**Background**

An exhibition builder needs one child-size electric kart that is driven from a phone, with nobody aboard. It runs through a customer's halls and paved yard as a moving display. The builder adds his own seat and decoration. Visitors may sit on the kart while it is parked. He may later convert it to be ridden and steered by hand.

**Goals**

- 24 V supply and a 250 W drive; at least 15 km/h on the level, and a 1 in 12 ramp with full payload.
- 0.6 h of mixed driving per charge.
- 5 kg of decoration while driving; 630 N on the seat while parked.
- A turn within a 5 m circle.
- Phone control at up to 25 m. If the link, the processor or a lead fails, the kart stops by itself within 15 m from full speed on the level.
- A handlebar, as on any child's kart, with a hand brake that also cuts the drive. The handlebar need not steer yet, but later hand steering and a hand throttle must not need a new frame.
- No drive while the charger is plugged in.

**Constraints**

- Volume: one a year.
- Storage bay: 1,100 mm long, 800 mm wide, 450 mm high, without the seat.
- Mass: at most 30 kg, for two people to lift.
- Dry floors and paving, with door sills up to 10 mm high.
- The seat has four M6 bolts. The pairs are 58 mm apart along the kart; the rear pair is 446 mm apart across it, the front pair 439 mm.
- Cost aim: €2,000 for material, bought parts and outside work.
- Processes and suppliers are open.

---

**Two load cases, one frame**

The kart has two lives. Driving, it weighs about 23.3 kg and carries 5 kg, so 278 N stands on four wheels. Parked, it also carries 630 N on the seat. The first case sizes the drive and steering, the second the frame and axles.

A flat chassis is the simplest one. A 3 mm steel plate 450 mm wide, spanning 698 mm from rear axle to front beam, sags 630 × 698³ / (48 × 210,000 × 1,012) = 21 mm under the seat load. Two 19 × 3 mm tubes under the same load sag about 2 mm, so I build a welded tube frame with thin pans below it.

Seat bolts through the side tubes would make their holes the weakest section. Each side takes 315 N on two bolts, or 47 N·m at the front one. A drilled tube with a 2 mm wall has a modulus of about 220 mm³, so the stress is about 215 MPa. Sitting down on one edge of the seat can nearly double that, which is past yield even in S355, and the floor pan would cover most of the holes' lower ends. So the bolts go into four M6 bosses welded on top of the tubes. A front corner is worse than an edge: all the weight on one side, 110 mm ahead of the front bolts, makes 630 × 0.391/0.698 × 0.417 = 147 N·m. Undrilled, a 2 mm wall has 412 mm³ and reaches 357 MPa, which is yield; a 3 mm wall has 526 mm³ and reaches 280 MPa. The side tubes are therefore 19 × 3 mm in S355, and the frame's other tubes S235. Rails and bumpers of 19 and 13 mm tube guard the sides and ends.

**One driven wheel**

250 W at 2,750 rpm is 0.87 N·m. An 11-tooth and a 36-tooth sprocket on 25 chain make that 2.8 N·m at 840 rpm, which on 114 mm wheels is 50 N and 18 km/h. The ramp needs 278/12 = 23 N, plus about 8 N of rolling drag.

At full lock the outer rear wheel must run about 45 % faster than the inner one. Keyed to one axle, one of them would skid. A differential would cure that and drive both wheels, but it adds a gear case to an axle that carries only 2.8 N·m. I key the right wheel and let the left run free on two sealed 6001 bearings. The price is grip: if a quarter of the weight stands on the driven wheel, the ramp needs a friction of 0.45, so it is for dry ground only.

The axle is C45, 17 mm thick, with 15 mm journals in self-aligning flange units, which forgive a welded frame. Parked with a visitor aboard, a rear wheel carries some 270 N, 113 mm outside the bearing: 30 N·m, or 92 MPa in the journal. With the visitor on a rear corner of the seat it is about 600 N and 205 MPa; normalised C45 yields at 305 MPa. A visitor who drops there can double that to 410 MPa, so the axle must be quenched and tempered, which lifts its yield to 430 MPa. Slots in the motor plate and 1.5 mm shims set the chain.

The chain clears the floor by 18 mm, of which a 10 mm sill leaves 8 mm. A 2 mm steel strap passes through that gap as a guard, 13 mm above the floor. It is screwed from below to bosses in the cross tube and the rear tube, because the axle has to go in first.

**Steering without a rider**

Turning a front wheel on the spot takes roughly 0.85 N·m: 60 N at friction 0.8 and a lever of a quarter of the tyre's 62 mm width, plus rolling drag. A giant-scale hobby servo stalls at 3.5 N·m and bears about 1.2 N·m for long. Its 22 mm horn and the 38 mm steering arm raise that to 2.0 N·m at the kingpin with the wheel straight, where the linkage gives least.

One servo with a tie rod would need 1.7 N·m of those 2.0. One servo for each wheel halves that need, and lets the controller give each wheel its own angle: 25° inside, about 19° outside. The horns are servo savers that give way at 3.5 N·m, so a kerb doesn't strip the gears. The knuckle's steel plate stops on its bracket at 28°, beyond the controller's 25°. A seated visitor roughly triples the front wheel load, more than the servos can steer for long, so the kart isn't driven with anyone aboard. A seat switch in the relay's coil lead must enforce that, yet ignore the decoration.

The handlebar turns in two acetal bushes. Its crank has two eyes for later tie rods, and a 22.2 mm stub on the bar can take the throttle.

**Stopping when nobody can**

A servo on the friction brake would need power and a working processor exactly when they may be missing. Instead a changeover relay must be held in for the motor to reach its controller. When it drops, the motor sits across a 1 Ω resistor. The servo board holds the relay only while a heartbeat pin toggles, so a lost link, a hung processor, a broken coil lead or the main switch all have the same result. About 15 A gives 0.93 N·m at the motor, or 53 N at the tyre. With a quarter of the weight on the driven wheel that takes a friction of almost 0.8, so the wheel may skid at first. I estimate 7 to 9 m from full speed, plus some 1.5 m before the relay drops. This braking fades with speed and won't hold the kart on a slope. The axle needs a spring-applied brake that the relay's coil lead holds off; a visitor on the ramp takes 908/12 × 0.057 = 4.3 N·m. To clear the battery tray it must be under 78 mm across, and whether one that small has the torque is still to be checked.

The hand lever pulls a band brake on the axle, so it too works only through the right wheel. A switch in the lever cuts the drive.

A third servo turns a standard Hall thumb throttle. An analogue signal from the board would save a servo, but this way the bought controller and throttle stay a matched pair, and the throttle can move to the handlebar stub. A throttle stuck open can be overruled from the phone, since the relay takes the motor off the controller.

**Power and leads**

Two 12 V, 7 Ah lead-acid batteries cost less than a lithium pack with its protection, and the 30 kg limit has room for their 4.4 kg. They feed the controller through a 15 A breaker and a rocker switch. The charging plug's third pin closes the controller's brake input, so there is no drive on charge.

A 15 A converter makes 5 V. Everything stalled at once draws 8.5 A. Each servo has its own 4 A fuse, and the inline fuse is 7.5 A: if a long stall of all three opens it, the kart brakes. The board sits in a plastic box, because a metal one would block the Wi-Fi. The leads of throttle and brake lever run under a tunnel along the spine to keyed plugs in the mouth of the rear cover.

**Making one**

At one kart, tooling decides the process. Tubes are bent, sawn and notched; plates are laser cut; the floor pan is punched and ribbed; the frame is powder coated after welding. Steering arms, servo mounts and shrouds are nylon powder prints, which need no mould for their undercuts. Boxes are printed in PETG. The rear cover is too wide and thin to print well, so it is vacuum formed in ABS over one tool, with sloping sides for release. The solid tyres are cured onto their aluminium hubs. That takes moulds for two widths, a lot for one kart, but gives wheels that can't puncture.

The rear axle is built on the bench with drum, brake, sprocket and bearings, then lifted into open slots from below. Switchgear, batteries, motor, chain and chain guard follow, then the knuckles. Each servo is centred on its mount before the mount is screwed on from under the pan. Four screws free the rear cover for service.

**Check against the brief**

- Supply and power: met, 24 V and 250 W.
- Speed: met, 18 km/h against 15.
- Ramp: met on dry ground, 50 N against about 30 N.
- Running time: to be tested. Half of the 168 Wh over 0.6 h allows 140 W, and level running takes about 40 W at the wheel.
- 5 kg driving: met. 630 N parked: met by calculation in S355, with 47/0.526 = 90 MPa for a visitor in the middle, about 180 MPa on one edge of the seat and 280 MPa on a front corner. That corner has only a quarter in hand for somebody who drops onto it: to be tested. A load let go all at once counts double, 560 MPa, which is past yield unless the side rails carry part of it. If their share is too small, the side tubes need a larger section.
- Turning circle: met, about 4.5 m over the outer front tyre, of the 5 m allowed.
- 25 m control: to be tested.
- Stop within 15 m: about 10 m estimated after a lost link, a hung processor or a broken coil lead; to be tested. Missed for some other leads: a broken servo lead leaves the relay held in, and with a break between motor and resistor the kart coasts. The axle brake must then stop it from full speed, and the board must read back each servo's position and the axle's speed, and drop the relay when one doesn't follow.
- Hand brake and drive cut: met, on one wheel. It skids at 278/4 × 0.8 × 0.057 = 3.2 N·m, and the band brake is rated for 25 N·m.
- Later hand control: to be tested. Crank and throttle stub are there, but tie rods and their arms are still to be designed.
- No drive on charge: met.
- Size: met, 990 × 724 mm and about 400 mm high with the bar turned, in a bay of 1,100 × 800 × 450 mm.
- Mass: met by estimate, 23.3 kg; the finished kart may come nearer 26 kg, still under 30.
- Sills: the chain guard, the lowest part, clears the floor by 13 mm and a 10 mm sill by 3 mm. Climbing a sill is to be tested. From a standstill the front wheels need 2 × 60 × 0.686 = 82 N, and the driven wheel grips with about 56 N, so the kart needs a run-up. Where there is no room for one, the sill needs a wedge; the builder has yet to be asked.
- Seat bolts: met, with four M6 bosses on the pattern. They take 11 mm of bolt below the seat; a longer bolt must be cut.
- Cost: not costed, so the €2,000 aim stays open. If the tyre moulds break it, bought wheels must replace the moulded ones. Hobby servos, lead-acid batteries, a stock motor and printed parts serve it.

**Still to do**

The axle brake, the seat switch and the feedback aren't in the model that follows; all five points hold up its release.

1. Choose the axle brake; recheck the running time.
2. Wire seat switch and feedback; break each lead in turn.
3. Work out the side rails' share; load one edge of the seat, then a front corner.
4. Try a sill; ask the builder about wedges.
5. Get quotes, the tyre moulds first.

design.py (build123d, millimetres) builds the pieces and their assembly, and ends with product, the parts list, where each made piece names the folder of its shop programs. Its other words: bodies: what moves as one, the first standing still; joins: how the copies of a body hold; joints: a tree, each at 0 in the pose drawn; stops: copies that meet at the end of a range; loops: pins that close a linkage; couples: gears, screws, belts and cables; rolls: how it runs on the floor; springs: their two ends; cables: drawn only; order: each copy with the way it comes from, and how far; show: about six seconds of the product at work; along: threaded on before the wire is fixed; carries: the load of its use; yearly: how many are made in a year; spec: the ratings, loads, sizes and flows of such a product; drives: what moves each axis; tools: tool points with their payload. Part 1 of 4:

FILE: design.py
"""Phone-controlled child's electric kart: welded tube chassis, chain-driven live axle, one servo for each front wheel and one for the throttle."""
from collections import namedtuple
from functools import cache
from math import acos, asin, atan2, cos, degrees, hypot, pi, radians, sin, sqrt, tan

from build123d import *


# x is to the right, y forward, z up; the origin is on the floor under the middle of the rear axle.
LEFT, RIGHT = SIDES = (-1, 1)
UP = (Align.CENTER, Align.CENTER, Align.MIN)
DOWN = (Align.CENTER, Align.CENTER, Align.MAX)
CLEAR = {3: 3.4, 4: 4.5, 5: 5.5, 6: 6.6}  # clearance holes, ISO 273
PILOT = {2.9: 2.3, 4.2: 3.3}  # pilot holes for tapping screws
INSERT_HOLE = {3: 4, 4: 5}  # holes for heat-set inserts
SUNK_D, SUNK_BELOW = 9.4, 0.22  # countersink for ISO 10642 M4, and how far the head lies under the face
Key = namedtuple("Key", "w length seat way")  # DIN 6885 A, with its depths in shaft and hub

# ---- Frame
FRAME_Z = 88
TUBE_D = 19
TUBE_WALL, SIDE_WALL, SPINE_WALL = 1.5, 3, 2
NOTCH_PLAY = 0.2  # a hole saw is this much larger than the tube that lies in its notch
MITRE_STOCK = 14
SIDE_X, SIDE_WIDEST_Y, SIDE_R = 226, 90, 2800
NOSE_Y, TAIL_Y = 802, -91
FRONT_R, REAR_R = 480, 1200
SEAT_BOLT_Y, SEAT_BOSS = (223, 281), (14, 12)  # the boss's diameter, and its height above the side tube
CROSS_Y = 86
BAY_D, BAY_X = 16, (-75, 45)
RAIL_REAR_Y, RAIL_FRONT_Y, RAIL_PEAK, RAIL_R, RAIL_TILT = 0, 650, (226, 140), 510, 47
RAIL_CUT_BACK = (5, 9)  # blunts the tips of the long saddles for the weld
STRUT_FOOT_Y, STRUT_TOP_ALONG = 374, 465
BUMPER_D, BUMPER_OUT, BUMPER_RISE = 13, 22, 54
FRONT_BUMPER_X, FRONT_TIP, FRONT_TIP_SPLAY, FRONT_POST_X = 155, 32, 8, (-85, 85)
VENT_D = 3  # vents the posts in welding, and screws a bow down for its mitres
REAR_BUMPER_X, REAR_TIP, REAR_TIP_SPLAY, REAR_POST_X = 246, 46, 3, (-185, 0, 185)
BEAM_D, BEAM_WALL, BEAM_Y, BEAM_Z, BEAM_KINK_X, BEAM_R = 25, 2, 698, 70, 165, 50
SPINE_W, SPINE_H, SPINE_R = 30, 15, 3
CABLE_SLOT_W, CABLE_SLOT_Y = 7, (178, 248)
PAN_Z = FRAME_Z - TUBE_D / 2
PAN_T, PAN_LAP, PAN_REAR_Y, PAN_BEAM_GAP = 1.2, 3, 74, 10.3
RIB_W, RIB_DEPTH, RIB_R, RIB_ANGLE = 11, 2, 3, 45  # square ends with round corners, as a turret's rib tool leaves them
RIBS = ((60, 634, 148), (60, 566, 164), (56, 500, 180))  # x and y of the inner end, length
EDGING, EDGING_T, EDGING_END_X = (9.6, 16), 4, 35  # rubber strip on the pans, between these distances from the middle of the tubes
HANGER_T, HANGER_X, HANGER_W, HANGER_SLOT = 4, 225, 84, 18
TAB_T = 3
COVER_TAB_T, COVER_TAB_W, COVER_BOSS_D, COVER_BOSS_THREAD = 5, 26, 9, 12

# ---- Wheels
WHEEL_D, RIM_D, RIM_BORE = 114, 86, 78
AXLE_Z = WHEEL_D / 2
REAR_WHEEL_X, REAR_TYRE_W, FRONT_TYRE_W = 326, 72, 62
TYRE_LIP, TYRE_SHOULDER, TYRE_DROP, TYRE_EDGE_R = 1.5, 16, 4, 5
RIM_RIB_D, RIM_RIB_W = 89, 10  # keys the tyre
WEB_Z, WINDOWS, WINDOW_R, WINDOW_W, WINDOW_ARC = (6, 14), 3, 28.5, 17, 52
BOSS_Z, KEYED_BOSS_D, FREE_BOSS_D, FREE_BOSS_BORE = (-18, WEB_Z[1]), 28, 36, 24  # only the right rear wheel is keyed, so that the kart can turn

# ---- Rear axle and drive
BEARING_6001, WHEEL_BEARING_SEAT = (12, 28, 8, 17.1), 27.985  # bore, outside, width, inner ring; N7
SPACER_COLLAR = (FREE_BOSS_BORE - 0.5, 8)  # centres the spacer in the hub until the axle is through
FLANGE_UNIT, UNIT_BOLTS, UNIT_BOSS = (67, 42, 6.5), 53, (38, 13)  # KFL002, self-aligning
UNIT_BORE, UNIT_RING_D, UNIT_RING_Z, UNIT_SCREW_Z, UNIT_SCREW_TURNS = 15, 20, (2, 18.5), 15.8, (120, 240)
AXLE_D, AXLE_JOURNAL, SHOULDER_X, WHEEL_SEAT_D, SLIP, WHEEL_THREAD = 17, 14.98, 201, 12, 0.03, 10
THREAD_L, THREAD_RELIEF = 17, (7.6, 3)
HUB_KEY, WHEEL_KEY = Key(5, 20, 3, 2.3), Key(4, 25, 2.5, 1.8)
SLEEVE_D, SLEEVE_L, SLEEVE_RIB_D, SLEEVE_RIBS, SLEEVE_PITCH, SLEEVE_RIB_W, SLEEVE_GAP = 31, 72, 36, 6, 9, 5, 1
CHAIN_PITCH, ROLLER_D, CHAIN_LINKS, CHAIN_X, TOOTH_W = 6.35, 3.3, 54, 165, 2.8  # ANSI 25
PINION_TEETH, SPROCKET_TEETH, TOOTH_SEAT_R, TOOTH_FLANK = 11, 36, 1.7, 32  # the chain runs 18 mm above the floor
TOOTH_CHAMFER_W, TOOTH_CHAMFER_H = 0.8, 3  # on both sides of the teeth, to ANSI B29.1: leads the chain on
HUB_D, SPROCKET_L, SET_SCREW_Z, LEAD_IN = 32, 22, 13, 0.6
DRUM_D, DRUM_W, DRUM_L, DRUM_X, DRUM_RIM, DRUM_WEB = 60, 18, 32, -12, 3, 5
MOTOR_D, MOTOR_L, MOTOR_Y, MOTOR_FACE_X, MOTOR_FOOT, MOTOR_HOLES = 101, 82, 14, 154, (57, 111, 6), (42, 95)
MOTOR_SHAFT_H, MOTOR_PLATE_T, MOTOR_PLATE_W, MOTOR_SLIDE = 59, 4, 70, 12
GUARD_T, GUARD_W, GUARD_Z, GUARD_FLAT, GUARD_FOOT = 2, 20, 13, 60, 10  # passes between the chain and a 10 mm sill
SHIM_T, SHIM_W, SHIMS_UNDER_FOOT, SHIMS_IN_STORE = 1.5, 15, 1, 3  # shims and slots set the chain's centres from 2.2 mm less to 5.5 mm more
BRAKE_PLATE_X, BRAKE_PLATE_T, BRAKE_PIVOT, BRAKE_ARM, BRAKE_STOP_Y = -10, 2.5, (42, -23), 22, 88
BRAKE_HUB_D, BRAKE_HUB_Z, BRAKE_BUSH, BRAKE_ANCHOR, ANCHOR_SLIDE = 28, -12, (17.05, 22, 20), (62, 14), 4
BRAKE_SPRING_D, BRAKE_SPRING_WIRE, BRAKE_SPRING_L, SPRING_SEAT_D, BRAKE_CABLE_X, BRAKE_PULL = 8, 0.9, 42, 5.6, -2, 22

# ---- Rear bay
TRAY_T, TRAY_X, TRAY_Y, TRAY_LIP = 1.5, (-146, 68), (-85, 67), 16
TRAY_Z = FRAME_Z + BAY_D / 2
BATTERY, BATTERY_X, BATTERY_Y, POLE_X = (65, 151, 94), (-46.5, 18.9), -9, 22
STRAP_W, STRAP_FOOT, STRAP_Y, PAD_T, PAD_GAP = 25, 17, -20, 4, 3
PANEL_X, PANEL_W, PANEL_FOOT, PANEL_Y, PANEL_TOP = -101, 52, 62, (-74, 64), 204
SWITCH_X, BREAKER_Y, SOCKET_Y, ROCKER_Y = -127, 26, -6, -49
BREAKER_HOLE, SOCKET_HOLE, ROCKER_HOLE, PANEL_PLAY = 10, 16, (12, 28), 0.3
CONTROLLER, CONTROLLER_AT, CONTROLLER_HOLES, CONTROLLER_EAR_T = (58, 84, 32), (-133.5, -14), 96, 2  # lies flat, to leave room for the terminals above it
FUSE_BLOCK, FUSE_BLOCK_AT, FUSE_EAR, FUSE_HOLES, FUSE_TABS, FUSE_TAB_OUT = (28, 24, 15), (-38, 184), 10, 18, (-11, -4, 4, 11), 11
FUSE_STUD, FUSE_STUD_L = (-24, 8.5), 7
RELAY, RELAY_AT, RELAY_EAR, RELAY_TAB_L = (25, 28, 28), (54, 183), 8, 11  # ISO 7588 mini relay
RELAY_TABS = {"30": (0, 22.5), "87": (0, 5.5), "87a": (0, 14), "85": (-8.5, 14), "86": (8.5, 14)}
RESISTOR, RESISTOR_AT, RESISTOR_HOLES, RESISTOR_FOOT_T, RESISTOR_TAG = (14.5, 50, 15), (-20, 148), (21.4, 39.7), 2.5, 10

# ---- Rear cover
COVER_Z = FRAME_Z + TUBE_D / 2
COVER_WALL, COVER_H, COVER_EDGE_R = 2, 112, 6
COVER_BASE, COVER_TOP = (177, 130, -88, -102), (171, 72, -82, -96)  # half width, front, rear at the corners, rear in the middle
BAND_W, BAND_H, BAND_BACK = 52, 4, 4
BULGE_X, BULGE_Y, BULGE_W, BULGE_H = 208, 8, 66, 74
FLANGE_X, FLANGE_FRONT, FLANGE_REAR = (219, 213), 98, (-87, -108)
MOUTH_X, MOUTH_Y, TRIM_R = 143, 100, 5.5
COVER_SCREWS, COVER_VENT, COVER_SPARE_HOLE = ((200, CROSS_Y), (197, -64)), (156, -70, 6), (-210, 71, 5)
WINDOW_Y, WINDOW_PANE, WINDOW_SLOT, PANE_T = -17, (29, 118), (21, 106), 1

# ---- Steering knuckles
KINGPIN_X, KINGPIN_Y = 252, 716
KINGPIN_D, KINGPIN_HEAD, KINGPIN_THREAD = 8, (13, 5.5), (6, 11)  # ISO 7379
STEER = {LEFT: 19, RIGHT: -8}
LOCK = 25  # the controller's limit, inside the steel stops
BARREL_D, BARREL_Z, BUSH_D, BUSH_L, THRUST_D, THRUST_T, END_PLAY = 22, (-14, 16), 12, 12, 20, 3.2, 0.6
BRACKET_T, BRACKET_W, BRACKET_R, BRACKET_BACK, KINGPIN_HOLE, KINGPIN_MOUTH = 4, 27, 12, 22, 8.2, 9.2
WHEEL_OFFSET, STUB_SHOULDER_D = 56, 16
LUG_T, LUG_W, LUG_Z, LUG_RING_D, LUG_BOLT, LUG_NOSE = 4, 19, 8, 30, 27, 23
CAP_X, CAP_Y, CAP_TOP, CAP_WALL, CAP_BOSS_D, CAP_CHAMFER = (-21, 21), 20, 35, 5, 18, 11
ARM_L, ARM_IN, ARM_W, ARM_T, ARM_TOP = 38, 13, 14, 6, 39
ARM_SEAT, NOSE_BOSS_D, NOSE_INSERT_L, FORK_X, FORK_Z, FORK_PLAY, EYE_SPOT = 4, 12, 8, 10, -5, 0.8, (8, 1.5)
BOOT_START, BOOT_SLEEVE, BOOT_D, BOOT_BLOCK, BOOT_FLARE, BOOT_SCREW_Y = 10, 24, 34, (24, 38, 36), (7, 7), 17.5

# ---- Servos and push rods
SERVO, SERVO_SHAFT_X, SERVO_EAR_Z, SERVO_EAR_T, SERVO_EAR_L, SERVO_HOLES = (59, 29, 50), 14.5, -9, 3, 8, (68, 16)
SERVO_AT = {LEFT: (-73, 691, -13), RIGHT: (61, 734, 0)}  # the shaft's foot and the yaw
MOUNT_T, MOUNT_CHEEK, MOUNT_INSERT_L, MOUNT_SCREWS = 6, 14, 5, {LEFT: ((-8, -36), (38, -36)), RIGHT: ((-8, -14), (38, -14))}
HORN_L, HORN_Z, HORN_T, SAVER_D = 22, 9, 4, 20
BALL_D, BALL_SEAT, BALL_TOP, LINK_L, LINK_THREAD = 8, 6, 4, 31, 18
ROD_D, ROD_L, ROD_THREAD = 4, 150, 20  # right-hand at both ends: a rod that creeps round keeps its span, and bottoms in one link long before it leaves the other

# ---- Column and handlebar
COLUMN_Y, COLUMN_LEAN, BAR_TURN, BAR_LOCK = 668, 12, -2, 35
HEAD_D, HEAD_Z, SHAFT_D, FLANGE_T, COLUMN_BUSH_L, SQUARE, SQUARE_L, SHAFT_THREAD = 22, (-8, 128), 14, 2, 18, 10, 30, 14
GUSSET, COLUMN_PLAY, HEAD_SEAT_D = 55, 0.8, 19.3  # the head tube is reamed for its bushes
CRANK_T, CRANK_L, CRANK_EYES, CRANK_W = 4, 36, 24, 58
STEM_D, STEM_TOP, STEM_CAP_D, STEM_CAP_T = 22, 184, 19, 4
BAR_D, BAR_AT, BAR_TILT, BAR_CORNER_X, BAR_ARM, BAR_SPLAY, BAR_R = 22.2, (-42, 229), 16, 63, 150, 7.5, 42
YOKE_AT, YOKE_CORNER_X, YOKE_ALONG, YOKE_R = (17.5, 172), 52, 78, 38
STUB_ALONG, STUB_END_X, LEVER_ALONG = 132, 18, 140
LEVER_PIVOT, LEVER_PULL, LEVER_CABLE, LEVER_CLAMP = (-23, -2), 22, (-45.5, 24), (6, 1, -17)
SHROUD_SIDE = ((560, 0), (616, 137), (660, 146), (821, 27), (821, 0))
SHROUD_HALF, SHROUD_TAPER, SHROUD_DRAFT, SHROUD_WALL, SHROUD_R = 39, 0.03, 0.055, 2.5, 5
SHROUD_NOSE_SCREW, SHROUD_FOOT_SCREW, SHROUD_CABLES, GROMMET_HOLE = 803, (30, 584), (8, 690), 19
TUNNEL_Y, TUNNEL_W, TUNNEL_H, TUNNEL_WALL, TUNNEL_SCREW_Y = (346, 586), 45, 44, 2.5, 358

# ---- Throttle adapter and electronics
THROTTLE_AT, THROTTLE_HORN, THROTTLE_TRAVEL, THROTTLE_PIN = (-96, 571), -45, 50, 30
SMALL_SERVO, SMALL_SHAFT_Y, SMALL_EAR_Z, SMALL_EAR_T, SMALL_HOLES = (20, 40, 37), 10, 29, 2.5, (10, 48)
SMALL_LEAD_Z, SMALL_GLAND, LEAD_SLOT_W = 8, (6.4, 1.6, 4), 4.6
ADAPTER, ADAPTER_FLOOR, ADAPTER_DECK, ADAPTER_SCREWS = (26, 56), 2, (40, 46), ((-19, -12), (19, 8))
THUMB_D, THUMB_Z, THUMB_SCREW_Z = 50, (46, 64, 72, 74), 54
BOX_Y, BOX, BOX_WALL, SADDLE_H, FOOT_X, FOOT_Y, FOOT_W, FOOT_T = 494, (70, 85, 58), 3, 48, 47, 35, 13, 4
BOX_PORT_Y, BOX_PORT_Z, USB_SLOT, USB_SLOT_Z = 26, 47, (54, 8), 11.2
BOX_SCREWS, BOARD_BOSS, BOARD_T, BOARD_GAP = (54, 56), 5, 1.6, 11
UNO, UNO_HOLES, UNO_SPARE_HOLE = (53.3, 68.6), ((24.1, -20.3), (19.1, 31.7), (-8.9, 31.7)), (-24.1, -19.1)  # Arduino Uno pattern; a header leaves no room for a fourth screw
SHIELD, SHIELD_Y, SHIELD_R = (56, 71), 1, 2
RELAY_WAY, RELAY_WAY_D = (8, -34), 10  # passes the plug of the heartbeat lead
SHIELD_SUPPLY, SHIELD_RELAY, SHIELD_SERVOS, SERVO_PITCH = (-15, 21), (15, -19.3), (11, 19), 8  # terminal, relay plug and first servo header
CONVERTER_AT, CONVERTER, CONVERTER_HOLES = (-73, 495), (63, 54, 22), ((-26, 5), (26, -9))
CHARGER_AT, CHARGER = (167, 233), (64, 118, 34)


# ================================================================ Layout worked out from the sizes
def polar(radius, angle):
    return radius * cos(radians(angle)), radius * sin(radians(angle))


def on_side(y, side=RIGHT):
    """The middle of a side tube at y, in the frame's plane."""
    return Vector(side * (SIDE_X - SIDE_R + sqrt(SIDE_R**2 - (y - SIDE_WIDEST_Y) ** 2)), y)


def side_way(y, side=RIGHT):
    return (on_side(y + 1, side) - on_side(y - 1, side)).normalized()


Bow = namedtuple("Bow", "y radius way")  # an arc across the kart: its centre's y, and 1 if it bulges forward
FRONT_BOW = Bow(NOSE_Y - sqrt(FRONT_R**2 - on_side(NOSE_Y).X ** 2), FRONT_R, 1)
REAR_BOW = Bow(TAIL_Y + sqrt(REAR_R**2 - on_side(TAIL_Y).X ** 2), REAR_R, -1)
FRONT_BUMPER_BOW, REAR_BUMPER_BOW = (bow._replace(radius=bow.radius + BUMPER_OUT) for bow in (FRONT_BOW, REAR_BOW))


def on_bow(bow, x):
    return Vector(x, bow.y + bow.way * sqrt(bow.radius**2 - x**2))


def bow_way(bow, x):
    return (on_bow(bow, x + 1) - on_bow(bow, x - 1)).normalized()


def mitre(corner, arriving, leaving):
    """The plane that halves a corner; its normal points out of the arriving tube."""
    return Plane(corner, x_dir=(0, 0, 1), z_dir=arriving + leaving)


def pitch_radius(teeth):
    return CHAIN_PITCH / 2 / sin(pi / teeth)


SPARE_LINKS = CHAIN_LINKS - (PINION_TEETH + SPROCKET_TEETH) / 2
CHAIN_CENTRES = CHAIN_PITCH / 4 * (SPARE_LINKS + sqrt(SPARE_LINKS**2 - 2 * ((SPROCKET_TEETH - PINION_TEETH) / pi) ** 2))
MOTOR_Z = AXLE_Z + sqrt(CHAIN_CENTRES**2 - MOTOR_Y**2)
MOTOR_X = MOTOR_FACE_X - MOTOR_L / 2
MOTOR_PLATE_Z = MOTOR_Z - MOTOR_SHAFT_H - SHIMS_UNDER_FOOT * SHIM_T
BEARING_X = HANGER_X - HANGER_T / 2
HUB_X = tuple(REAR_WHEEL_X + z for z in BOSS_Z)
AXLE_END = HUB_X[1] - 1 + THREAD_L
WHEEL_KEY_X, SPROCKET_KEY_X, DRUM_KEY_X = sum(HUB_X) / 2, CHAIN_X + TOOTH_W / 2 - SPROCKET_L / 2, DRUM_X - DRUM_L + HUB_KEY.length / 2 + 1
STUB_SHOULDER, STUB_SEAT = WHEEL_OFFSET + BOSS_Z[0], WHEEL_OFFSET + BOSS_Z[1] - 1
BRACKET_Z = (BARREL_Z[0] - THRUST_T, BARREL_Z[1] + THRUST_T + END_PLAY)
KINGPIN_L = BRACKET_Z[1] - BRACKET_Z[0] + 2 * BRACKET_T
WEB_EDGE = (BRACKET_BACK - BRACKET_T, BRACKET_W / 2)
STOP = round(degrees(atan2(*WEB_EDGE) - asin(LUG_W / 2 / hypot(*WEB_EDGE))), 1)  # the lug meets an edge of the bracket's web
STRAP_X = (BATTERY_X[0] - BATTERY[0] / 2 - 0.5, BATTERY_X[1] + BATTERY[0] / 2 + 0.5)
STRAP_SCREW_X = (STRAP_X[0] - STRAP_FOOT + 5.5, STRAP_X[1] + STRAP_FOOT - 5.5)
BEAM_END = Vector(KINGPIN_X - BRACKET_BACK, KINGPIN_Y - BEAM_Y, AXLE_Z + sum(BRACKET_Z) / 2 - BEAM_Z)
SERVO_Z = PAN_Z + MOUNT_T + SERVO[1] / 2
SERVO_MID = SERVO[0] / 2 - SERVO_SHAFT_X
SMALL_MID = SMALL_SHAFT_Y - SMALL_SERVO[1] / 2
STEM_Z = HEAD_Z[1] + FLANGE_T + COLUMN_PLAY / 2
CRANK_Z = HEAD_Z[0] - FLANGE_T - CRANK_T - COLUMN_PLAY / 2
GUSSET_Y = COLUMN_Y + HEAD_D / 2 / cos(radians(COLUMN_LEAN)) - SPINE_H * tan(radians(COLUMN_LEAN))
BOARD_Z = BOX_WALL + BOARD_BOSS
SHAFT_Z = (CRANK_Z - 3, STEM_TOP - 1)
STEM_L, STEM_SOCKET = STEM_TOP - STEM_Z, SHAFT_Z[1] - SQUARE_L - STEM_Z
SLEEVE_BORE, HUB_BORE, COLUMN_BUSH_BORE, KINGPIN_BUSH_BORE, SHAFT_SQUARE = UNIT_BORE - 0.1, AXLE_D + SLIP, SHAFT_D + 0.2, KINGPIN_D + 0.2, SQUARE - 0.08
SPACER_BORE, SPACER_L = BEARING_6001[0] + 0.2, BOSS_Z[1] - BOSS_Z[0] - 2 * BEARING_6001[2]

# Plain rings: bore, outside, length, chamfer
KNUCKLE_BARREL = (BUSH_D, BARREL_D, BARREL_Z[1] - BARREL_Z[0], 0.5)
STEM_CAP = (CLEAR[6], STEM_CAP_D, STEM_CAP_T, 0.5)

FRAME = Pos(0, 0, FRAME_Z)
PAN = Pos(0, 0, PAN_Z)
BEAM = Pos(0, BEAM_Y, BEAM_Z)
HEAD = Pos(0, COLUMN_Y, PAN_Z) * Rot(COLUMN_LEAN, 0, 0)
COLUMN = HEAD * Rot(0, 0, BAR_TURN)
BAR_ON_COLUMN = Pos(0, *BAR_AT) * Rot(BAR_TILT, 0, 0)
BAR = COLUMN * BAR_ON_COLUMN
COVER = Pos(0, 0, COVER_Z)
THROTTLE = Pos(*THROTTLE_AT, PAN_Z)
THUMB = THROTTLE * Rot(0, 0, THROTTLE_HORN)
SADDLE = Pos(0, BOX_Y, PAN_Z)
CASE = SADDLE * Pos(0, 0, SADDLE_H)
FLIP = Rot(180, 0, 0)


def across(x, side=RIGHT, y=0, z=AXLE_Z):
    """A place whose z axis points to that side of the kart, and whose x axis points up."""
    return Plane((x, y, z), x_dir=(0, 0, 1), z_dir=(side, 0, 0)).location


def sideways(x, y=0, z=0):
    """A place for a flat piece that stands fore and aft: its x is the kart's y, its y the kart's z."""
    return Plane((x, y, z), x_dir=(0, 1, 0), z_dir=(1, 0, 0)).location


def kingpin(side, steer=0):
    return Pos(side * KINGPIN_X, KINGPIN_Y, AXLE_Z) * Rot(0, 0, steer)


def knuckle(side):
    return kingpin(side, STEER[side])


def stub(side, out=0):
    return knuckle(side) * across(side * out, side, z=0)


def spot(place, *point):
    return (place * Pos(*point)).position


def way(place, *direction):
    return spot(place, *direction) - place.position


def bar_arm(side, along):
    """A place on an arm of the handlebar, in the handlebar's plane; y runs along the arm."""
    return Pos(side * BAR_CORNER_X, 0) * Rot(0, 0, -side * BAR_SPLAY) * Pos(0, along)


def arm_eye(side):
    x, y = polar(ARM_L, 90 + side * ARM_IN)
    return Pos(x, y, ARM_TOP)


def mount(side):
    x, y, yaw = SERVO_AT[side]
    return Pos(x, y, PAN_Z) * Rot(0, 0, yaw)


def servo(side):
    return mount(side) * Plane((0, 0, SERVO_Z - PAN_Z), x_dir=(side, 0, 0), z_dir=(0, 1, 0)).location


def horn(side, lean):
    """The horn's place; x runs along its arm, and a positive lean is to the right."""
    return mount(side) * Plane((0, 0, SERVO_Z - PAN_Z), x_dir=(0, 0, 1), z_dir=(0, 1, 0)).location * Rot(0, 0, lean)


def rod_ends(side, steer, lean):
    return spot(horn(side, lean), HORN_L, 0, HORN_Z + HORN_T + BALL_SEAT), spot(kingpin(side, steer) * arm_eye(side), 0, 0, BALL_SEAT)


def rod_span(side, steer=0, lean=0):
    inner, outer = rod_ends(side, steer, lean)
    return (outer - inner).length


@cache
def horn_lean(side, steer):
    """The horn's angle at a steering angle; the rod is set so that it stands upright with the wheel straight."""
    low, high = -80, 80
    while high - low > 1e-6:
        lean = (low + high) / 2
        low, high = (lean, high) if side * (rod_span(side, steer, lean) - rod_span(side)) > 0 else (low, lean)
    return lean


HORN = {side: horn(side, horn_lean(side, STEER[side])) for side in SIDES}
ROD_ENDS = {side: rod_ends(side, STEER[side], horn_lean(side, STEER[side])) for side in SIDES}
LEVER = BAR * bar_arm(LEFT, LEVER_ALONG)
BRAKE = sideways(BRAKE_PLATE_X, 0, AXLE_Z)
BRAKE_CABLE_Z = AXLE_Z + BRAKE_PIVOT[1] + BRAKE_ARM


def ball_link(at, toward, screw_axis):
    along = (toward - at).normalized()
    return Plane(at, x_dir=along, z_dir=screw_axis - along * screw_axis.dot(along)).location


def boot(side):
    along = Vector(side * (BEAM_END.X - BEAM_KINK_X), BEAM_END.Y, BEAM_END.Z).normalized()
    return BEAM * Plane(Vector(side * BEAM_KINK_X, 0) + along * BOOT_START, x_dir=along, z_dir=Vector(0, 0, 1) - along * along.Z).location


def grid(width, length, x=0, y=0):
    return [(x + i * width / 2, y + j * length / 2) for i in SIDES for j in SIDES]


COVER_HOLES = [(side * x, y) for x, y in COVER_SCREWS for side in SIDES]
GUARD_SEATS = [(CHAIN_X, CROSS_Y, PAN_Z - PAN_T), (CHAIN_X, on_bow(REAR_BOW, CHAIN_X).Y, PAN_Z)]  # the chain guard's feet lie under the floor pan and the rear tube
SEAT_BOSSES = [FRAME * Plane(on_side(y, side), x_dir=side_way(y, side), z_dir=(0, 0, 1)).location for side in SIDES for y in SEAT_BOLT_Y]
MOTOR_BOLTS = grid(*MOTOR_HOLES, MOTOR_X, MOTOR_Y)
SADDLE_FEET = grid(2 * FOOT_X, 2 * FOOT_Y)
SMALL_EAR_HOLES = grid(*SMALL_HOLES, 0, SMALL_MID)
SERVO_EAR_HOLES = grid(*SERVO_HOLES, SERVO_MID)
MOUNT_BOLTS = [mount(side) * Pos(side * x, y) for side in SIDES for x, y in MOUNT_SCREWS[side]]
FOOT_BOLTS = [*(SADDLE * Pos(*at) for at in SADDLE_FEET), *(THROTTLE * Pos(*at) for at in ADAPTER_SCREWS), *(Pos(*CONVERTER_AT, PAN_Z) * Pos(*at) for at in CONVERTER_HOLES)]
SHROUD_FEET = [(side * SHROUD_FOOT_SCREW[0], SHROUD_FOOT_SCREW[1]) for side in SIDES]
PAN_HOLES = [
    *((place.position.X, place.position.Y, CLEAR[4]) for place in MOUNT_BOLTS + FOOT_BOLTS),
    *((x, y, CLEAR[4]) for x, y in SHROUD_FEET),
    (*GUARD_SEATS[0][:2], CLEAR[5]),
]
HEAD_HOLE_D = HEAD_D + 3


# ================================================================ Tubes
Tube = namedtuple("Tube", "path d wall holes mitres", defaults=(TUBE_WALL, (), ()))
Bore = namedtuple("Bore", "at along d length")  # drilled or hole-sawn right through, about its middle


def bent(radius, *points):
    with BuildLine() as line:
        FilletPolyline(*points, radius=radius)
    return line.wire()


def straight(start, end):
    return Wire([Edge.make_line(start, end)])


def rolled(start, middle, end):
    return Wire([Edge.make_three_point_arc(start, middle, end)])


def notch(at, along, d, length=40):
    """The seat for a tube of diameter d."""
    return Bore(Vector(at), Vector(along).normalized(), d + NOTCH_PLAY, length)


def build_tube(tube):
    with BuildPart() as part:
        with BuildSketch(Plane(tube.path @ 0, z_dir=tube.path % 0)):
            Circle(tube.d / 2)
            Circle(tube.d / 2 - tube.wall, mode=Mode.SUBTRACT)
        sweep(path=tube.path)
        for plane in tube.mitres:
            split(bisect_by=plane, keep=Keep.BOTTOM)
        for hole in tube.holes:
            with Locations(Plane(hole.at, z_dir=hole.along)):
                Cylinder(hole.d / 2, hole.length, mode=Mode.SUBTRACT)
    return part.part


def corner(y, bow, side=RIGHT):
    """The mitre between a side tube and the bow at its end, facing out of the side tube."""
    at = on_side(y, side)
    return mitre(at, side_way(y, side) * bow.way, bow_way(bow, at.X) * -side)


def reverse(plane):
    return Plane(plane.origin, x_dir=plane.x_dir, z_dir=-plane.z_dir)


def bow_path(bow, x):
    return rolled(on_bow(bow, -x - MITRE_STOCK), on_bow(bow, 0), on_bow(bow, x + MITRE_STOCK))


def side_tube():
    path = rolled(on_side(TAIL_Y - MITRE_STOCK), on_side(SIDE_WIDEST_Y), on_side(NOSE_Y + MITRE_STOCK))
    return Tube(path, TUBE_D, SIDE_WALL, mitres=[corner(TAIL_Y, REAR_BOW), corner(NOSE_Y, FRONT_BOW)])


def vents(bow, d):
    posts = FRONT_POST_X if bow.way > 0 else REAR_POST_X
    return [Bore(on_bow(bow, x), Vector(0, 0, 1), VENT_D, d + 2) for x in (posts[0], posts[-1])]


def end_tube(y, bow):
    return Tube(bow_path(bow, on_side(y).X), TUBE_D, holes=vents(bow, TUBE_D), mitres=[reverse(corner(y, bow, side)) for side in SIDES])


def boss_bore(x, y):
    return Bore(Vector(x, y), Vector(0, 0, 1), COVER_BOSS_D + 0.1, TUBE_D + 4)


def cross_tube():
    ends = [on_side(CROSS_Y, side) for side in SIDES]
    bosses = [boss_bore(*at[:2]) for at in (*COVER_HOLES[:2], GUARD_SEATS[0])]
    return Tube(straight(ends[0] + (3, 0), ends[1] - (3, 0)), TUBE_D, holes=[*bosses, *(notch(at, (0, 1, 0), TUBE_D, 26) for at in ends)])


def bay_tube(x):
    rear = on_bow(REAR_BOW, x)
    return Tube(straight(rear + (0, 3), (x, CROSS_Y - 3)), BAY_D, holes=[notch(rear, bow_way(REAR_BOW, x), TUBE_D, 24), notch((x, CROSS_Y), (1, 0, 0), TUBE_D, 24)])


def rail_plane(side):
    """x runs from the rail's rear joint to its front one, y up and outward."""
    rear, chord = on_side(RAIL_REAR_Y, side), (on_side(RAIL_FRONT_Y, side) - on_side(RAIL_REAR_Y, side)).normalized()
    bulge = Vector(chord.Y, -chord.X) * side * cos(radians(RAIL_TILT)) + Vector(0, 0, sin(radians(RAIL_TILT)))
    return Plane(rear, x_dir=chord, z_dir=chord.cross(bulge))


def side_rail(side):
    peak = rail_plane(side).from_local_coords(RAIL_PEAK)
    rear, front = (on_side(y, side) + (peak - on_side(y, side)).normalized() * cut for y, cut in zip((RAIL_REAR_Y, RAIL_FRONT_Y), RAIL_CUT_BACK))
    seats = [notch(on_side(y, side), side_way(y, side), TUBE_D + NOTCH_PLAY, length) for y, length in ((RAIL_REAR_Y + 18, 56), (RAIL_FRONT_Y - 32, 84))]
    return Tube(bent(RAIL_R, rear, peak, front), TUBE_D, holes=seats)


def rail_strut(side):
    rail, foot = side_rail(side).path, on_side(STRUT_FOOT_Y, side)
    top, along = rail @ (STRUT_TOP_ALONG / rail.length), rail % (STRUT_TOP_ALONG / rail.length)
    return Tube(straight(foot, top), BUMPER_D, holes=[notch(foot, side_way(STRUT_FOOT_Y, side), TUBE_D, 60), notch(top, along, TUBE_D + NOTCH_PLAY, 50)])


def tip_way(bow, splay, side):
    return Vector(side * sin(radians(splay)), -bow.way * cos(radians(splay)))


def bumper(bow, x, splay):
    ends = [mitre(on_bow(bow, side * x), bow_way(bow, side * x) * side, tip_way(bow, splay, side)) for side in SIDES]
    return Tube(bow_path(bow, x), BUMPER_D, holes=vents(bow, BUMPER_D), mitres=ends)


def tip_mitre(bow, x, splay):
    return bow_way(bow, x).get_angle(tip_way(bow, splay, RIGHT)) / 2


def tip(bow, x, splay, side):
    """A bumper tip's place: z runs along it, and x toward the inside of the corner."""
    along, inward = tip_way(bow, splay, side), bow_way(bow, side * x) * -side
    return Pos(0, 0, FRAME_Z + BUMPER_RISE) * Plane(on_bow(bow, side * x), x_dir=inward - along * inward.dot(along), z_dir=along).location


def bumper_post():
    length = hypot(BUMPER_OUT, BUMPER_RISE)
    return Tube(straight((0, 0, 4), (0, 0, length - 2.5)), BUMPER_D, holes=[notch((0, 0, 0), (1, 0, 0), TUBE_D, 20), notch((0, 0, length), (1, 0, 0), BUMPER_D, 20)])


def post(bow, x):
    foot = on_bow(bow, x)
    outward = (foot - (0, bow.y)).normalized()
    return FRAME * Plane(foot, x_dir=Vector(outward.Y, -outward.X), z_dir=outward * BUMPER_OUT + (0, 0, BUMPER_RISE)).location


def front_beam():
    kinks = [Vector(side * BEAM_KINK_X, 0) for side in SIDES]
    ends = [Vector(side * BEAM_END.X, BEAM_END.Y, BEAM_END.Z) for side in SIDES]
    stock = [end + (end - kink).normalized() * 6 for kink, end in zip(kinks, ends)]
    seats = [notch(on_side(BEAM_Y, side) + (0, -BEAM_Y, FRAME_Z - BEAM_Z), side_way(BEAM_Y, side), TUBE_D, 34) for side in SIDES]
    faces = [Plane(end, x_dir=(0, 0, 1), z_dir=(side, 0, 0)) for side, end in zip(SIDES, ends)]
    return Tube(bent(BEAM_R, stock[0], *kinks, stock[1]), BEAM_D, BEAM_WALL, seats, faces)


def handlebar():
    return Tube(bent(BAR_R, *(bar_arm(side, along).position for side, along in ((LEFT, BAR_ARM), (LEFT, 0), (RIGHT, 0), (RIGHT, BAR_ARM)))), BAR_D)


def yoke():
    tops = [BAR_ON_COLUMN * bar_arm(side, YOKE_ALONG) for side in SIDES]
    path = bent(YOKE_R, tops[0].position, *((side * YOKE_CORNER_X, *YOKE_AT) for side in SIDES), tops[1].position)
    return Tube(path, TUBE_D, holes=[notch(top.position, way(top, 0, 1, 0), BAR_D, 34) for top in tops])


def throttle_stub():
    root = bar_arm(RIGHT, STUB_ALONG)
    return Tube(straight((STUB_END_X, root.position.Y), root.position - (4, 0)), BAR_D, holes=[notch(root.position, way(root, 0, 1, 0), BAR_D, 34)])


def head_tube():
    seats = [Bore(Vector(0, 0, z), Vector(0, 0, -side), HEAD_SEAT_D, 2 * (COLUMN_BUSH_L + 2)) for side, z in zip(SIDES, HEAD_Z)]
    return Tube(straight((0, 0, HEAD_Z[0]), (0, 0, HEAD_Z[1])), HEAD_D, holes=seats)


def make_side_tube():
    return build_tube(side_tube())


def make_front_tube():
    return build_tube(end_tube(NOSE_Y, FRONT_BOW))


def make_rear_tube():
    tube = end_tube(TAIL_Y, REAR_BOW)
    return build_tube(tube._replace(holes=[*tube.holes, boss_bore(*GUARD_SEATS[1][:2])]))


def make_cross_tube():
    return build_tube(cross_tube())


def make_left_bay_tube():
    return build_tube(bay_tube(BAY_X[0]))


def make_right_bay_tube():
    return build_tube(bay_tube(BAY_X[1]))


def make_left_side_rail():
    return build_tube(side_rail(LEFT))


def make_right_side_rail():
    return build_tube(side_rail(RIGHT))


def make_left_rail_strut():
    return build_tube(rail_strut(LEFT))


def make_right_rail_strut():
    return build_tube(rail_strut(RIGHT))


def make_front_bumper():
    return build_tube(bumper(FRONT_BUMPER_BOW, FRONT_BUMPER_X, FRONT_TIP_SPLAY))


def make_rear_bumper():
    return build_tube(bumper(REAR_BUMPER_BOW, REAR_BUMPER_X, REAR_TIP_SPLAY))


def bumper_tip(length, angle):
    x, z = polar(1, angle)
    return Tube(straight((0, 0, -MITRE_STOCK), (0, 0, length)), BUMPER_D, mitres=[Plane((0, 0, 0), z_dir=(z, 0, -x))])


def make_front_bumper_tip():
    return build_tube(bumper_tip(FRONT_TIP, tip_mitre(FRONT_BUMPER_BOW, FRONT_BUMPER_X, FRONT_TIP_SPLAY)))


def make_rear_bumper_tip():
    return build_tube(bumper_tip(REAR_TIP, tip_mitre(REAR_BUMPER_BOW, REAR_BUMPER_X, REAR_TIP_SPLAY)))


def make_bumper_post():
    return build_tube(bumper_post())


def make_front_beam():
    return build_tube(front_beam())


def make_head_tube():
    return build_tube(head_tube())


def make_handlebar():
    return build_tube(handlebar())


def make_yoke():
    return build_tube(yoke())


def make_throttle_stub():
    return build_tube(throttle_stub())


SPINE_Y = (CROSS_Y + 6.5, on_bow(FRONT_BOW, 0).Y - 6.5)
SPINE_HOLES = [
    notch((0, CROSS_Y, TUBE_D / 2), (1, 0, 0), TUBE_D),
    notch((0, on_bow(FRONT_BOW, 0).Y - NOTCH_PLAY, TUBE_D / 2), (1, 0, 0), TUBE_D),
    Bore(Vector(0, BEAM_Y, BEAM_Z - PAN_Z), Vector(1, 0, 0), BEAM_D, 40),
    notch(spot(HEAD, 0, 0, 8) - PAN.position, way(HEAD, 0, 0, 1), HEAD_D, 30),
    *(Bore(Vector(0, y, SPINE_H - 2), Vector(0, 0, -1), PILOT[4.2], 8) for y in (TUNNEL_SCREW_Y, SHROUD_NOSE_SCREW)),
]


def make_spine():
    with BuildPart() as part:
        with BuildSketch(Plane.XZ.offset(-SPINE_Y[0])):
            with Locations((0, SPINE_H / 2)):
                RectangleRounded(SPINE_W, SPINE_H, SPINE_R)
                RectangleRounded(SPINE_W - 2 * SPINE_WALL, SPINE_H - 2 * SPINE_WALL, SPINE_R - SPINE_WALL, mode=Mode.SUBTRACT)
        extrude(amount=SPINE_Y[0] - SPINE_Y[1])
        for hole in SPINE_HOLES:
            with Locations(Plane(hole.at, z_dir=hole.along)):
                Cylinder(hole.d / 2, hole.length, mode=Mode.SUBTRACT)
        extrude(cable_slot(), SPINE_H, mode=Mode.SUBTRACT)
    return part.part


# ================================================================ Sheet and plate
def cable_slot():
    with BuildSketch() as sketch:
        with Locations((0, sum(CABLE_SLOT_Y) / 2)):
            SlotOverall(CABLE_SLOT_Y[1] - CABLE_SLOT_Y[0], CABLE_SLOT_W, rotation=90)
    return sketch.sketch


def pan_outline():
    """Straight cuts that follow the side tubes from below."""
    front = BEAM_Y - PAN_BEAM_GAP
    right = [(on_side(y).X + PAN_LAP, y) for y in (PAN_REAR_Y + (front - PAN_REAR_Y) * k / 4 for k in range(5))]
    return right + [(-x, y) for x, y in reversed(right)]


def rib_places():
    return [(Pos(side * x, y) * Rot(0, 0, 90 - side * (90 + RIB_ANGLE)) * Pos(length / 2, 0), length) for side in SIDES for x, y, length in RIBS]


def make_floor_pan():
    with BuildPart() as part:
        with BuildSketch():
            Polygon(*pan_outline(), align=None)
            for x, y, d in [*PAN_HOLES, (0, COLUMN_Y, HEAD_HOLE_D)]:
                if y < BEAM_Y:
                    with Locations((x, y)):
                        Circle(d / 2, mode=Mode.SUBTRACT)
            add(cable_slot(), mode=Mode.SUBTRACT)
        extrude(amount=-PAN_T)
        for depth, mode in ((PAN_T, Mode.ADD), (0, Mode.SUBTRACT)):
            with BuildSketch(Plane.XY.offset(-depth)):
                for place, length in rib_places():
                    with Locations(place):
                        RectangleRounded(length + 2 * RIB_DEPTH, RIB_W + 2 * RIB_DEPTH, RIB_R + RIB_DEPTH)
            extrude(amount=-RIB_DEPTH, taper=45, mode=mode)
    return part.part


def make_nose_pan():
    rear = BEAM_Y + PAN_BEAM_GAP
    edge = FRONT_BOW._replace(radius=FRONT_R + PAN_LAP)
    corners = (on_side(rear).X + PAN_LAP, rear), on_bow(edge, on_side(NOSE_Y).X + PAN_LAP - 1)
    with BuildPart() as part:
        with BuildSketch(Plane.XY.offset(-PAN_T)):
            with BuildLine():
                Polyline(on_bow(edge, -corners[1].X), (-corners[0][0], rear), *corners)
                ThreePointArc(corners[1], on_bow(edge, 0), on_bow(edge, -corners[1].X))
            make_face()
            with Locations([(x, y) for x, y, _ in PAN_HOLES if y > BEAM_Y]):
                Circle(CLEAR[4] / 2, mode=Mode.SUBTRACT)
        extrude(amount=PAN_T, dir=(0, 0, 1))
    return part.part


def make_axle_hanger():
    """The open slot takes the axle from below."""
    top, half = PAN_Z - AXLE_Z, HANGER_W / 2
    with BuildPart() as part:
        with BuildSketch():
            Polygon((-half, top), (-half, -6), (-half + 12, -20), (half - 12, -20), (half, -6), (half, top), align=None)
            fillet(vertices().filter_by(lambda v: v.Y < 0), 6)
            with Locations((0, -top)):
                SlotCenterToCenter(2 * top, HANGER_SLOT, rotation=90, mode=Mode.SUBTRACT)
            with Locations([(side * UNIT_BOLTS / 2, 0) for side in SIDES]):
                Circle(CLEAR[6] / 2, mode=Mode.SUBTRACT)
        extrude(amount=HANGER_T)
    return part.part


def make_side_edging():
    rear, front = CROSS_Y + TUBE_D / 2 + 1.5, BEAM_Y - BEAM_D / 2 - 1.5
    with BuildPart() as part:
        with BuildSketch():
            with Locations((SIDE_X - SIDE_R, SIDE_WIDEST_Y)):
                Circle(SIDE_R - EDGING[0])
                Circle(SIDE_R - EDGING[1], mode=Mode.SUBTRACT)
            with Locations((0, rear)):
                Rectangle(SIDE_X, front - rear, align=Align.MIN, mode=Mode.INTERSECT)
        extrude(amount=EDGING_T)
    return part.part


def inside_nose(inset):
    """The plan inside the right side tube and the front tube, so far from their middles."""
    with BuildSketch() as sketch:
        with Locations((SIDE_X - SIDE_R, SIDE_WIDEST_Y)):
            Circle(SIDE_R - inset)
        with Locations((0, FRONT_BOW.y)):
            Circle(FRONT_R - inset, mode=Mode.INTERSECT)
        with Locations((EDGING_END_X, BEAM_Y + BEAM_D / 2 + 1.5)):
            Rectangle(SIDE_X, SIDE_X, align=Align.MIN, mode=Mode.INTERSECT)
    return sketch.sketch


def make_nose_edging():
    """Runs from the front beam round the corner of the frame to the shroud."""
    with BuildPart() as part:
        extrude(inside_nose(EDGING[0]), EDGING_T)
        extrude(inside_nose(EDGING[1]), EDGING_T, mode=Mode.SUBTRACT)
    return part.part


def tab(side):
    x, y = COVER_SCREWS[1]
    return Pos(side * x, y, COVER_Z - COVER_TAB_T) * Rot(0, 0, 90 - side * 90)


TAB_REACH = on_side(COVER_SCREWS[1][1] - COVER_TAB_W / 2).X - COVER_SCREWS[1][0] - sqrt(COVER_TAB_T * (TUBE_D - COVER_TAB_T))


def make_cover_tab():
    """Lies against the shoulder of a side tube, flush with its top."""
    half = COVER_TAB_W / 2
    with BuildPart() as part:
        with BuildSketch():
            Polygon((-10, -half), (TAB_REACH, -half), (TAB_REACH, half), (-10, half), align=None)
            fillet(vertices().group_by(Axis.X)[0], 6)
        extrude(amount=COVER_TAB_T)
        Hole(5 / 2)
    return part.part


def make_motor_plate():
    """Spans from the cross tube to the rear tube; shims under the motor set the chain's slack coarsely, the slots finely."""
    edge = REAR_BOW._replace(radius=REAR_R - TUBE_D / 2)
    left, right, front = MOTOR_X - MOTOR_PLATE_W / 2, MOTOR_X + MOTOR_PLATE_W / 2, CROSS_Y - TUBE_D / 2
    with BuildPart() as part:
        with BuildSketch():
            with BuildLine():
                Polyline(on_bow(edge, right), (right, front), (left, front), on_bow(edge, left))
                ThreePointArc(on_bow(edge, left), on_bow(edge, MOTOR_X), on_bow(edge, right))
            make_face()
            with Locations(MOTOR_BOLTS):
                SlotCenterToCenter(MOTOR_SLIDE, CLEAR[6], rotation=90, mode=Mode.SUBTRACT)
        extrude(amount=MOTOR_PLATE_T, dir=(0, 0, 1))
    return part.part


def make_motor_shim():
    """Slides out sideways once the motor's screws are slack; the spare ones are kept under the plate."""
    with BuildPart() as part:
        with BuildSketch():
            RectangleRounded(SHIM_W, MOTOR_FOOT[1], 1)
            with Locations([(-SHIM_W / 2, side * MOTOR_HOLES[1] / 2) for side in SIDES]):
                SlotCenterToCenter(SHIM_W, CLEAR[6], mode=Mode.SUBTRACT)
        extrude(amount=SHIM_T)
    return part.part


def make_brake_tab():
    """Hangs from the battery tray and the cross tube, and takes the brake's torque; its slot points at the axle."""
    rear, low, top, front = BRAKE_ANCHOR[0] - 19, BRAKE_ANCHOR[1] - 9, TRAY_Z - AXLE_Z, CROSS_Y - TUBE_D / 2
    with BuildPart() as part:
        with BuildSketch():
            Polygon((rear, top), (rear, low), (front - 3, low), (front - 3, PAN_Z - AXLE_Z + 1), (front, PAN_Z - AXLE_Z + 4), (front, top), align=None)
            fillet(vertices().group_by(Axis.Y)[0], 5)
            with Locations(BRAKE_ANCHOR):
                SlotCenterToCenter(ANCHOR_SLIDE, CLEAR[6], rotation=degrees(atan2(*reversed(BRAKE_ANCHOR))), mode=Mode.SUBTRACT)
        extrude(amount=TAB_T)
    return part.part


def make_column_gusset():
    """Stands on the spine, against the front of the head tube."""
    lean = tan(radians(COLUMN_LEAN))
    with BuildPart() as part:
        with BuildSketch():
            Polygon((4, 0), (GUSSET, 0), (GUSSET, 4), (4 - GUSSET * lean, GUSSET), (-GUSSET * lean, GUSSET), (-4 * lean, 4), align=None)
        extrude(amount=TAB_T)
    return part.part


def folded(plane, thickness, *points):
    """The section of a bent sheet: points run along its middle, and the inside radius is one thickness."""
    with BuildSketch(plane) as sketch:
        with BuildLine():
            FilletPolyline(*points, radius=1.5 * thickness)
        trace(line_width=thickness)
    return sketch.sketch


CONTROLLER_BOLTS = [(CONTROLLER_AT[0], CONTROLLER_AT[1] + side * CONTROLLER_HOLES / 2) for side in SIDES]
TRAY_HOLES = [*((x, STRAP_Y) for x in STRAP_SCREW_X), *CONTROLLER_BOLTS]


def make_battery_tray():
    rear, front, floor = TRAY_Y[0] - TRAY_T / 2, TRAY_Y[1] + TRAY_T / 2, TRAY_T / 2
    with BuildPart() as part:
        section = folded(Plane.YZ.offset(TRAY_X[0]), TRAY_T, (rear, TRAY_LIP), (rear, floor), (front, floor), (front, TRAY_LIP))
        extrude(section, TRAY_X[1] - TRAY_X[0], dir=(1, 0, 0))
        with Locations(TRAY_HOLES):
            Hole(CLEAR[4] / 2)
    return part.part


def make_chain_guard():
    """A strap under the axle sprocket, bent up to the rear tube and the cross tube; its z starts at the floor."""
    (_, front, front_z), (_, rear, rear_z) = GUARD_SEATS
    half, bottom = GUARD_T / 2, GUARD_Z + GUARD_T / 2
    with BuildPart() as part:
        section = folded(Plane.YZ.offset(-GUARD_W / 2), GUARD_T, (rear - GUARD_FOOT, rear_z - half), (rear + GUARD_FOOT, rear_z - half), (-GUARD_FLAT / 2, bottom),
                         (GUARD_FLAT / 2, bottom), (front - GUARD_FOOT, front_z - half), (front + GUARD_FOOT, front_z - half))
        extrude(section, GUARD_W, dir=(1, 0, 0))
        with Locations((0, rear), (0, front)):
            Hole(CLEAR[5] / 2)
    return part.part


def make_battery_strap():
    left, right, foot, top = STRAP_X[0] - TRAY_T / 2, STRAP_X[1] + TRAY_T / 2, TRAY_T / 2, BATTERY[2] + PAD_GAP + TRAY_T / 2
    with BuildPart() as part:
        section = folded(Plane.XZ.offset(STRAP_W / 2), TRAY_T, (STRAP_X[0] - STRAP_FOOT, foot), (left, foot), (left, top), (right, top), (right, foot), (STRAP_X[1] + STRAP_FOOT, foot))
        extrude(section, STRAP_W, dir=(0, 1, 0))
        with Locations([(x, 0) for x in STRAP_SCREW_X]):
            Cylinder(CLEAR[4] / 2, 4 * TRAY_T, mode=Mode.SUBTRACT)
    return part.part


def make_battery_pad():
    with BuildPart() as part:
        with BuildSketch():
            RectangleRounded(STRAP_X[1] - STRAP_X[0] - 10, STRAP_W, 2)
        extrude(amount=PAD_T)
    return part.part


PANEL_H = PANEL_TOP - TRAY_Z - TRAY_T
FUSES, BRAKE_RELAY, BRAKE_RESISTOR = (across(PANEL_X - TRAY_T, LEFT, *at) for at in (FUSE_BLOCK_AT, RELAY_AT, RESISTOR_AT))
RESISTOR_FEET = [(side * RESISTOR_HOLES[0] / 2, side * RESISTOR_HOLES[1] / 2) for side in SIDES]
WEB_BOLTS, RESISTOR_BOLTS = [*(FUSES * Pos(side * FUSE_HOLES / 2, 0) for side in SIDES), BRAKE_RELAY], [BRAKE_RESISTOR * Pos(*at) for at in RESISTOR_FEET]
WEB_HOLES = [(bolt.position.Y, bolt.position.Z - TRAY_Z - TRAY_T, CLEAR[d]) for bolts, d in ((WEB_BOLTS, 4), (RESISTOR_BOLTS, 3)) for bolt in bolts]


def make_switch_bracket():
    """A channel on its side: the top carries breaker, charging socket and switch, the web fuse block, brake relay and resistor, the foot the speed controller."""
    foot, web, top = TRAY_T / 2, -TRAY_T / 2, PANEL_H - TRAY_T / 2
    with BuildPart() as part:
        section = folded(Plane.XZ.offset(-PANEL_Y[0]), TRAY_T, (-PANEL_FOOT, foot), (web, foot), (web, top), (-PANEL_W, top))
        extrude(section, PANEL_Y[1] - PANEL_Y[0], dir=(0, 1, 0))
        with BuildSketch(Plane.XY.offset(PANEL_H)):
            for y, d in ((BREAKER_Y, BREAKER_HOLE), (SOCKET_Y, SOCKET_HOLE)):
                with Locations((SWITCH_X - PANEL_X, y)):
                    Circle((d + PANEL_PLAY) / 2)
            with Locations((SWITCH_X - PANEL_X, ROCKER_Y)):
                Rectangle(*(size + PANEL_PLAY for size in ROCKER_HOLE))
        extrude(amount=-TRAY_T, mode=Mode.SUBTRACT)
        with BuildSketch(Plane.YZ):
            for y, z, d in WEB_HOLES:
                with Locations((y, z)):
                    Circle(d / 2)
        extrude(amount=-TRAY_T, mode=Mode.SUBTRACT)
        with Locations([(x - PANEL_X, y, TRAY_T) for x, y in CONTROLLER_BOLTS]):
            Hole(CLEAR[4] / 2, TRAY_T)
    return part.part

def make_kingpin_bracket():
    low, high, back, half = BRACKET_Z[0] - BRACKET_T / 2, BRACKET_Z[1] + BRACKET_T / 2, BRACKET_T / 2 - BRACKET_BACK, BRACKET_W / 2
    with BuildPart() as part:
        section = folded(Plane.XZ.offset(half), BRACKET_T, (half, high), (back, high), (back, low), (half, low))
        extrude(section, BRACKET_W, dir=(0, 1, 0))
        fillet(edges().filter_by(Axis.Z).group_by(Axis.X)[-1], BRACKET_R)
        with Locations((0, 0, BRACKET_Z[1] + BRACKET_T)):
            CounterSinkHole(KINGPIN_HOLE / 2, KINGPIN_MOUTH / 2, counter_sink_angle=90)
    return part.part


def knuckle_lug_outline():
    with BuildSketch() as sketch:
        with Locations((0, (LUG_NOSE - LUG_BOLT) / 2)):
            SlotCenterToCenter(LUG_NOSE + LUG_BOLT, LUG_W, rotation=90)
        Circle(LUG_RING_D / 2)
        Circle((BARREL_D + 0.1) / 2, mode=Mode.SUBTRACT)
        with Locations((0, -LUG_BOLT)):
            Circle(CLEAR[5] / 2, mode=Mode.SUBTRACT)
    return sketch.sketch


def make_knuckle_lug():
    """Rests on the stub axle and carries the steering arm, which the countersunk screw in its nose centres; tail and nose are the steering stops."""
    with BuildPart() as part:
        extrude(knuckle_lug_outline(), LUG_T)
        with Locations(Pos(0, LUG_NOSE) * FLIP):
            CounterSinkHole(CLEAR[4] / 2, SUNK_D / 2, counter_sink_angle=90)
    return part.part


def make_column_crank():
    eyes = [(side * CRANK_EYES / 2, -CRANK_L) for side in SIDES]
    with BuildPart() as part:
        with BuildSketch():
            right = [(CRANK_EYES / 2 + 8, -CRANK_L - 8), (CRANK_W / 2, -10), (CRANK_W / 2, 0)]
            Polygon(*right, *((-x, y) for x, y in reversed(right)), align=None)
            fillet(vertices(), 4)
            Circle(12)
            Circle((SHAFT_D + 0.1) / 2, mode=Mode.SUBTRACT)
            with Locations(eyes):
                Circle(CLEAR[6] / 2, mode=Mode.SUBTRACT)
        extrude(amount=CRANK_T)
    return part.part


def make_switch_window():
    with BuildPart() as part:
        with BuildSketch():
            RectangleRounded(*WINDOW_PANE, 8)
            for y, d in ((BREAKER_Y, 12), (SOCKET_Y, 20)):
                with Locations((0, y - WINDOW_Y)):
                    Circle(d / 2, mode=Mode.SUBTRACT)
            with Locations((0, ROCKER_Y - WINDOW_Y)):
                RectangleRounded(15, 30, 2, mode=Mode.SUBTRACT)
        extrude(amount=PANE_T)
    return part.part


# ================================================================ Turned pieces: profiles are (radius, z), from the lower end up
def ring(bore, outside, length, edge=0.5):
    with BuildPart() as part:
        Cylinder(outside / 2, length, align=UP)
        Hole(bore / 2)
        if edge:
            chamfer(edges().filter_by(GeomType.CIRCLE), edge)
    return part.part


def turned(profile):
    """A half section about z, for revolve."""
    with BuildSketch(Plane.XZ) as sketch:
        Polygon(*profile, align=None)
    return sketch.sketch


def threaded_end(seat_d, at):
    """Shoulder, relief and wheel nut thread."""
    (relief_d, relief), r, end = THREAD_RELIEF, WHEEL_THREAD / 2, at + THREAD_L
    return [(seat_d / 2, at - 0.5), (seat_d / 2 - 0.5, at), (relief_d / 2, at), (relief_d / 2, at + relief), (r, at + relief), (r, end - 1.2), (r - 1.2, end)]


def axle_profile():
    journal, seat = AXLE_JOURNAL / 2, WHEEL_SEAT_D - SLIP
    return [(AXLE_D / 2, SHOULDER_X - 0.5), (AXLE_D / 2 - 0.5, SHOULDER_X), (journal, SHOULDER_X), (journal, HUB_X[0] - 0.3), (journal - 0.3, HUB_X[0]), (seat / 2, HUB_X[0]), *threaded_end(seat, HUB_X[1] - 1)]


KEY_SEATS = ((DRUM_KEY_X, AXLE_D, HUB_KEY), (SPROCKET_KEY_X, AXLE_D, HUB_KEY), (WHEEL_KEY_X, WHEEL_SEAT_D, WHEEL_KEY))


def make_rear_axle():
    half = axle_profile()
    with BuildPart() as part:
        revolve(turned([(0, -AXLE_END), *((r, -z) for r, z in reversed(half)), *half, (0, AXLE_END)]), Axis.Z)
        for z, d, key in KEY_SEATS:
            with BuildSketch(Plane.YZ.offset(d / 2 - key.seat)):
                with Locations((0, z)):
                    SlotOverall(key.length, key.w, rotation=90)
            extrude(amount=key.w, mode=Mode.SUBTRACT)
    return part.part


def stub_profile():
    seat = BEARING_6001[0] - SLIP
    return [(STUB_SHOULDER_D / 2, 7), (STUB_SHOULDER_D / 2, STUB_SHOULDER), (seat / 2, STUB_SHOULDER), *threaded_end(seat, STUB_SEAT)]


def make_stub_axle():
    profile = stub_profile()
    with BuildPart() as part:
        revolve(turned([(0, profile[0][1]), *profile, (0, profile[-1][1])]), Axis.Z)
        Cylinder(BARREL_D / 2, 2 * STUB_SHOULDER_D, rotation=(0, 90, 0), mode=Mode.SUBTRACT)
    return part.part


def make_knuckle_barrel():
    return ring(*KNUCKLE_BARREL)


def kingpin_bush_profile():
    seat, flange = (BUSH_D + 0.08) / 2, THRUST_D / 2
    return [(flange - 1, -THRUST_T), (flange, 1 - THRUST_T), (flange, 0), (seat, 0), (seat, BUSH_L - 0.4), (seat - 0.4, BUSH_L)]


def make_kingpin_bush():
    """The flange is the thrust face, and its chamfer leads the knuckle into the fork."""
    with BuildPart() as part:
        revolve(turned([(KINGPIN_BUSH_BORE / 2, -THRUST_T), *kingpin_bush_profile(), (KINGPIN_BUSH_BORE / 2, BUSH_L)]), Axis.Z)
        chamfer(edges().filter_by(GeomType.CIRCLE).filter_by(lambda e: e.radius < KINGPIN_BUSH_BORE / 2 + 0.1), 0.4)
    return part.part
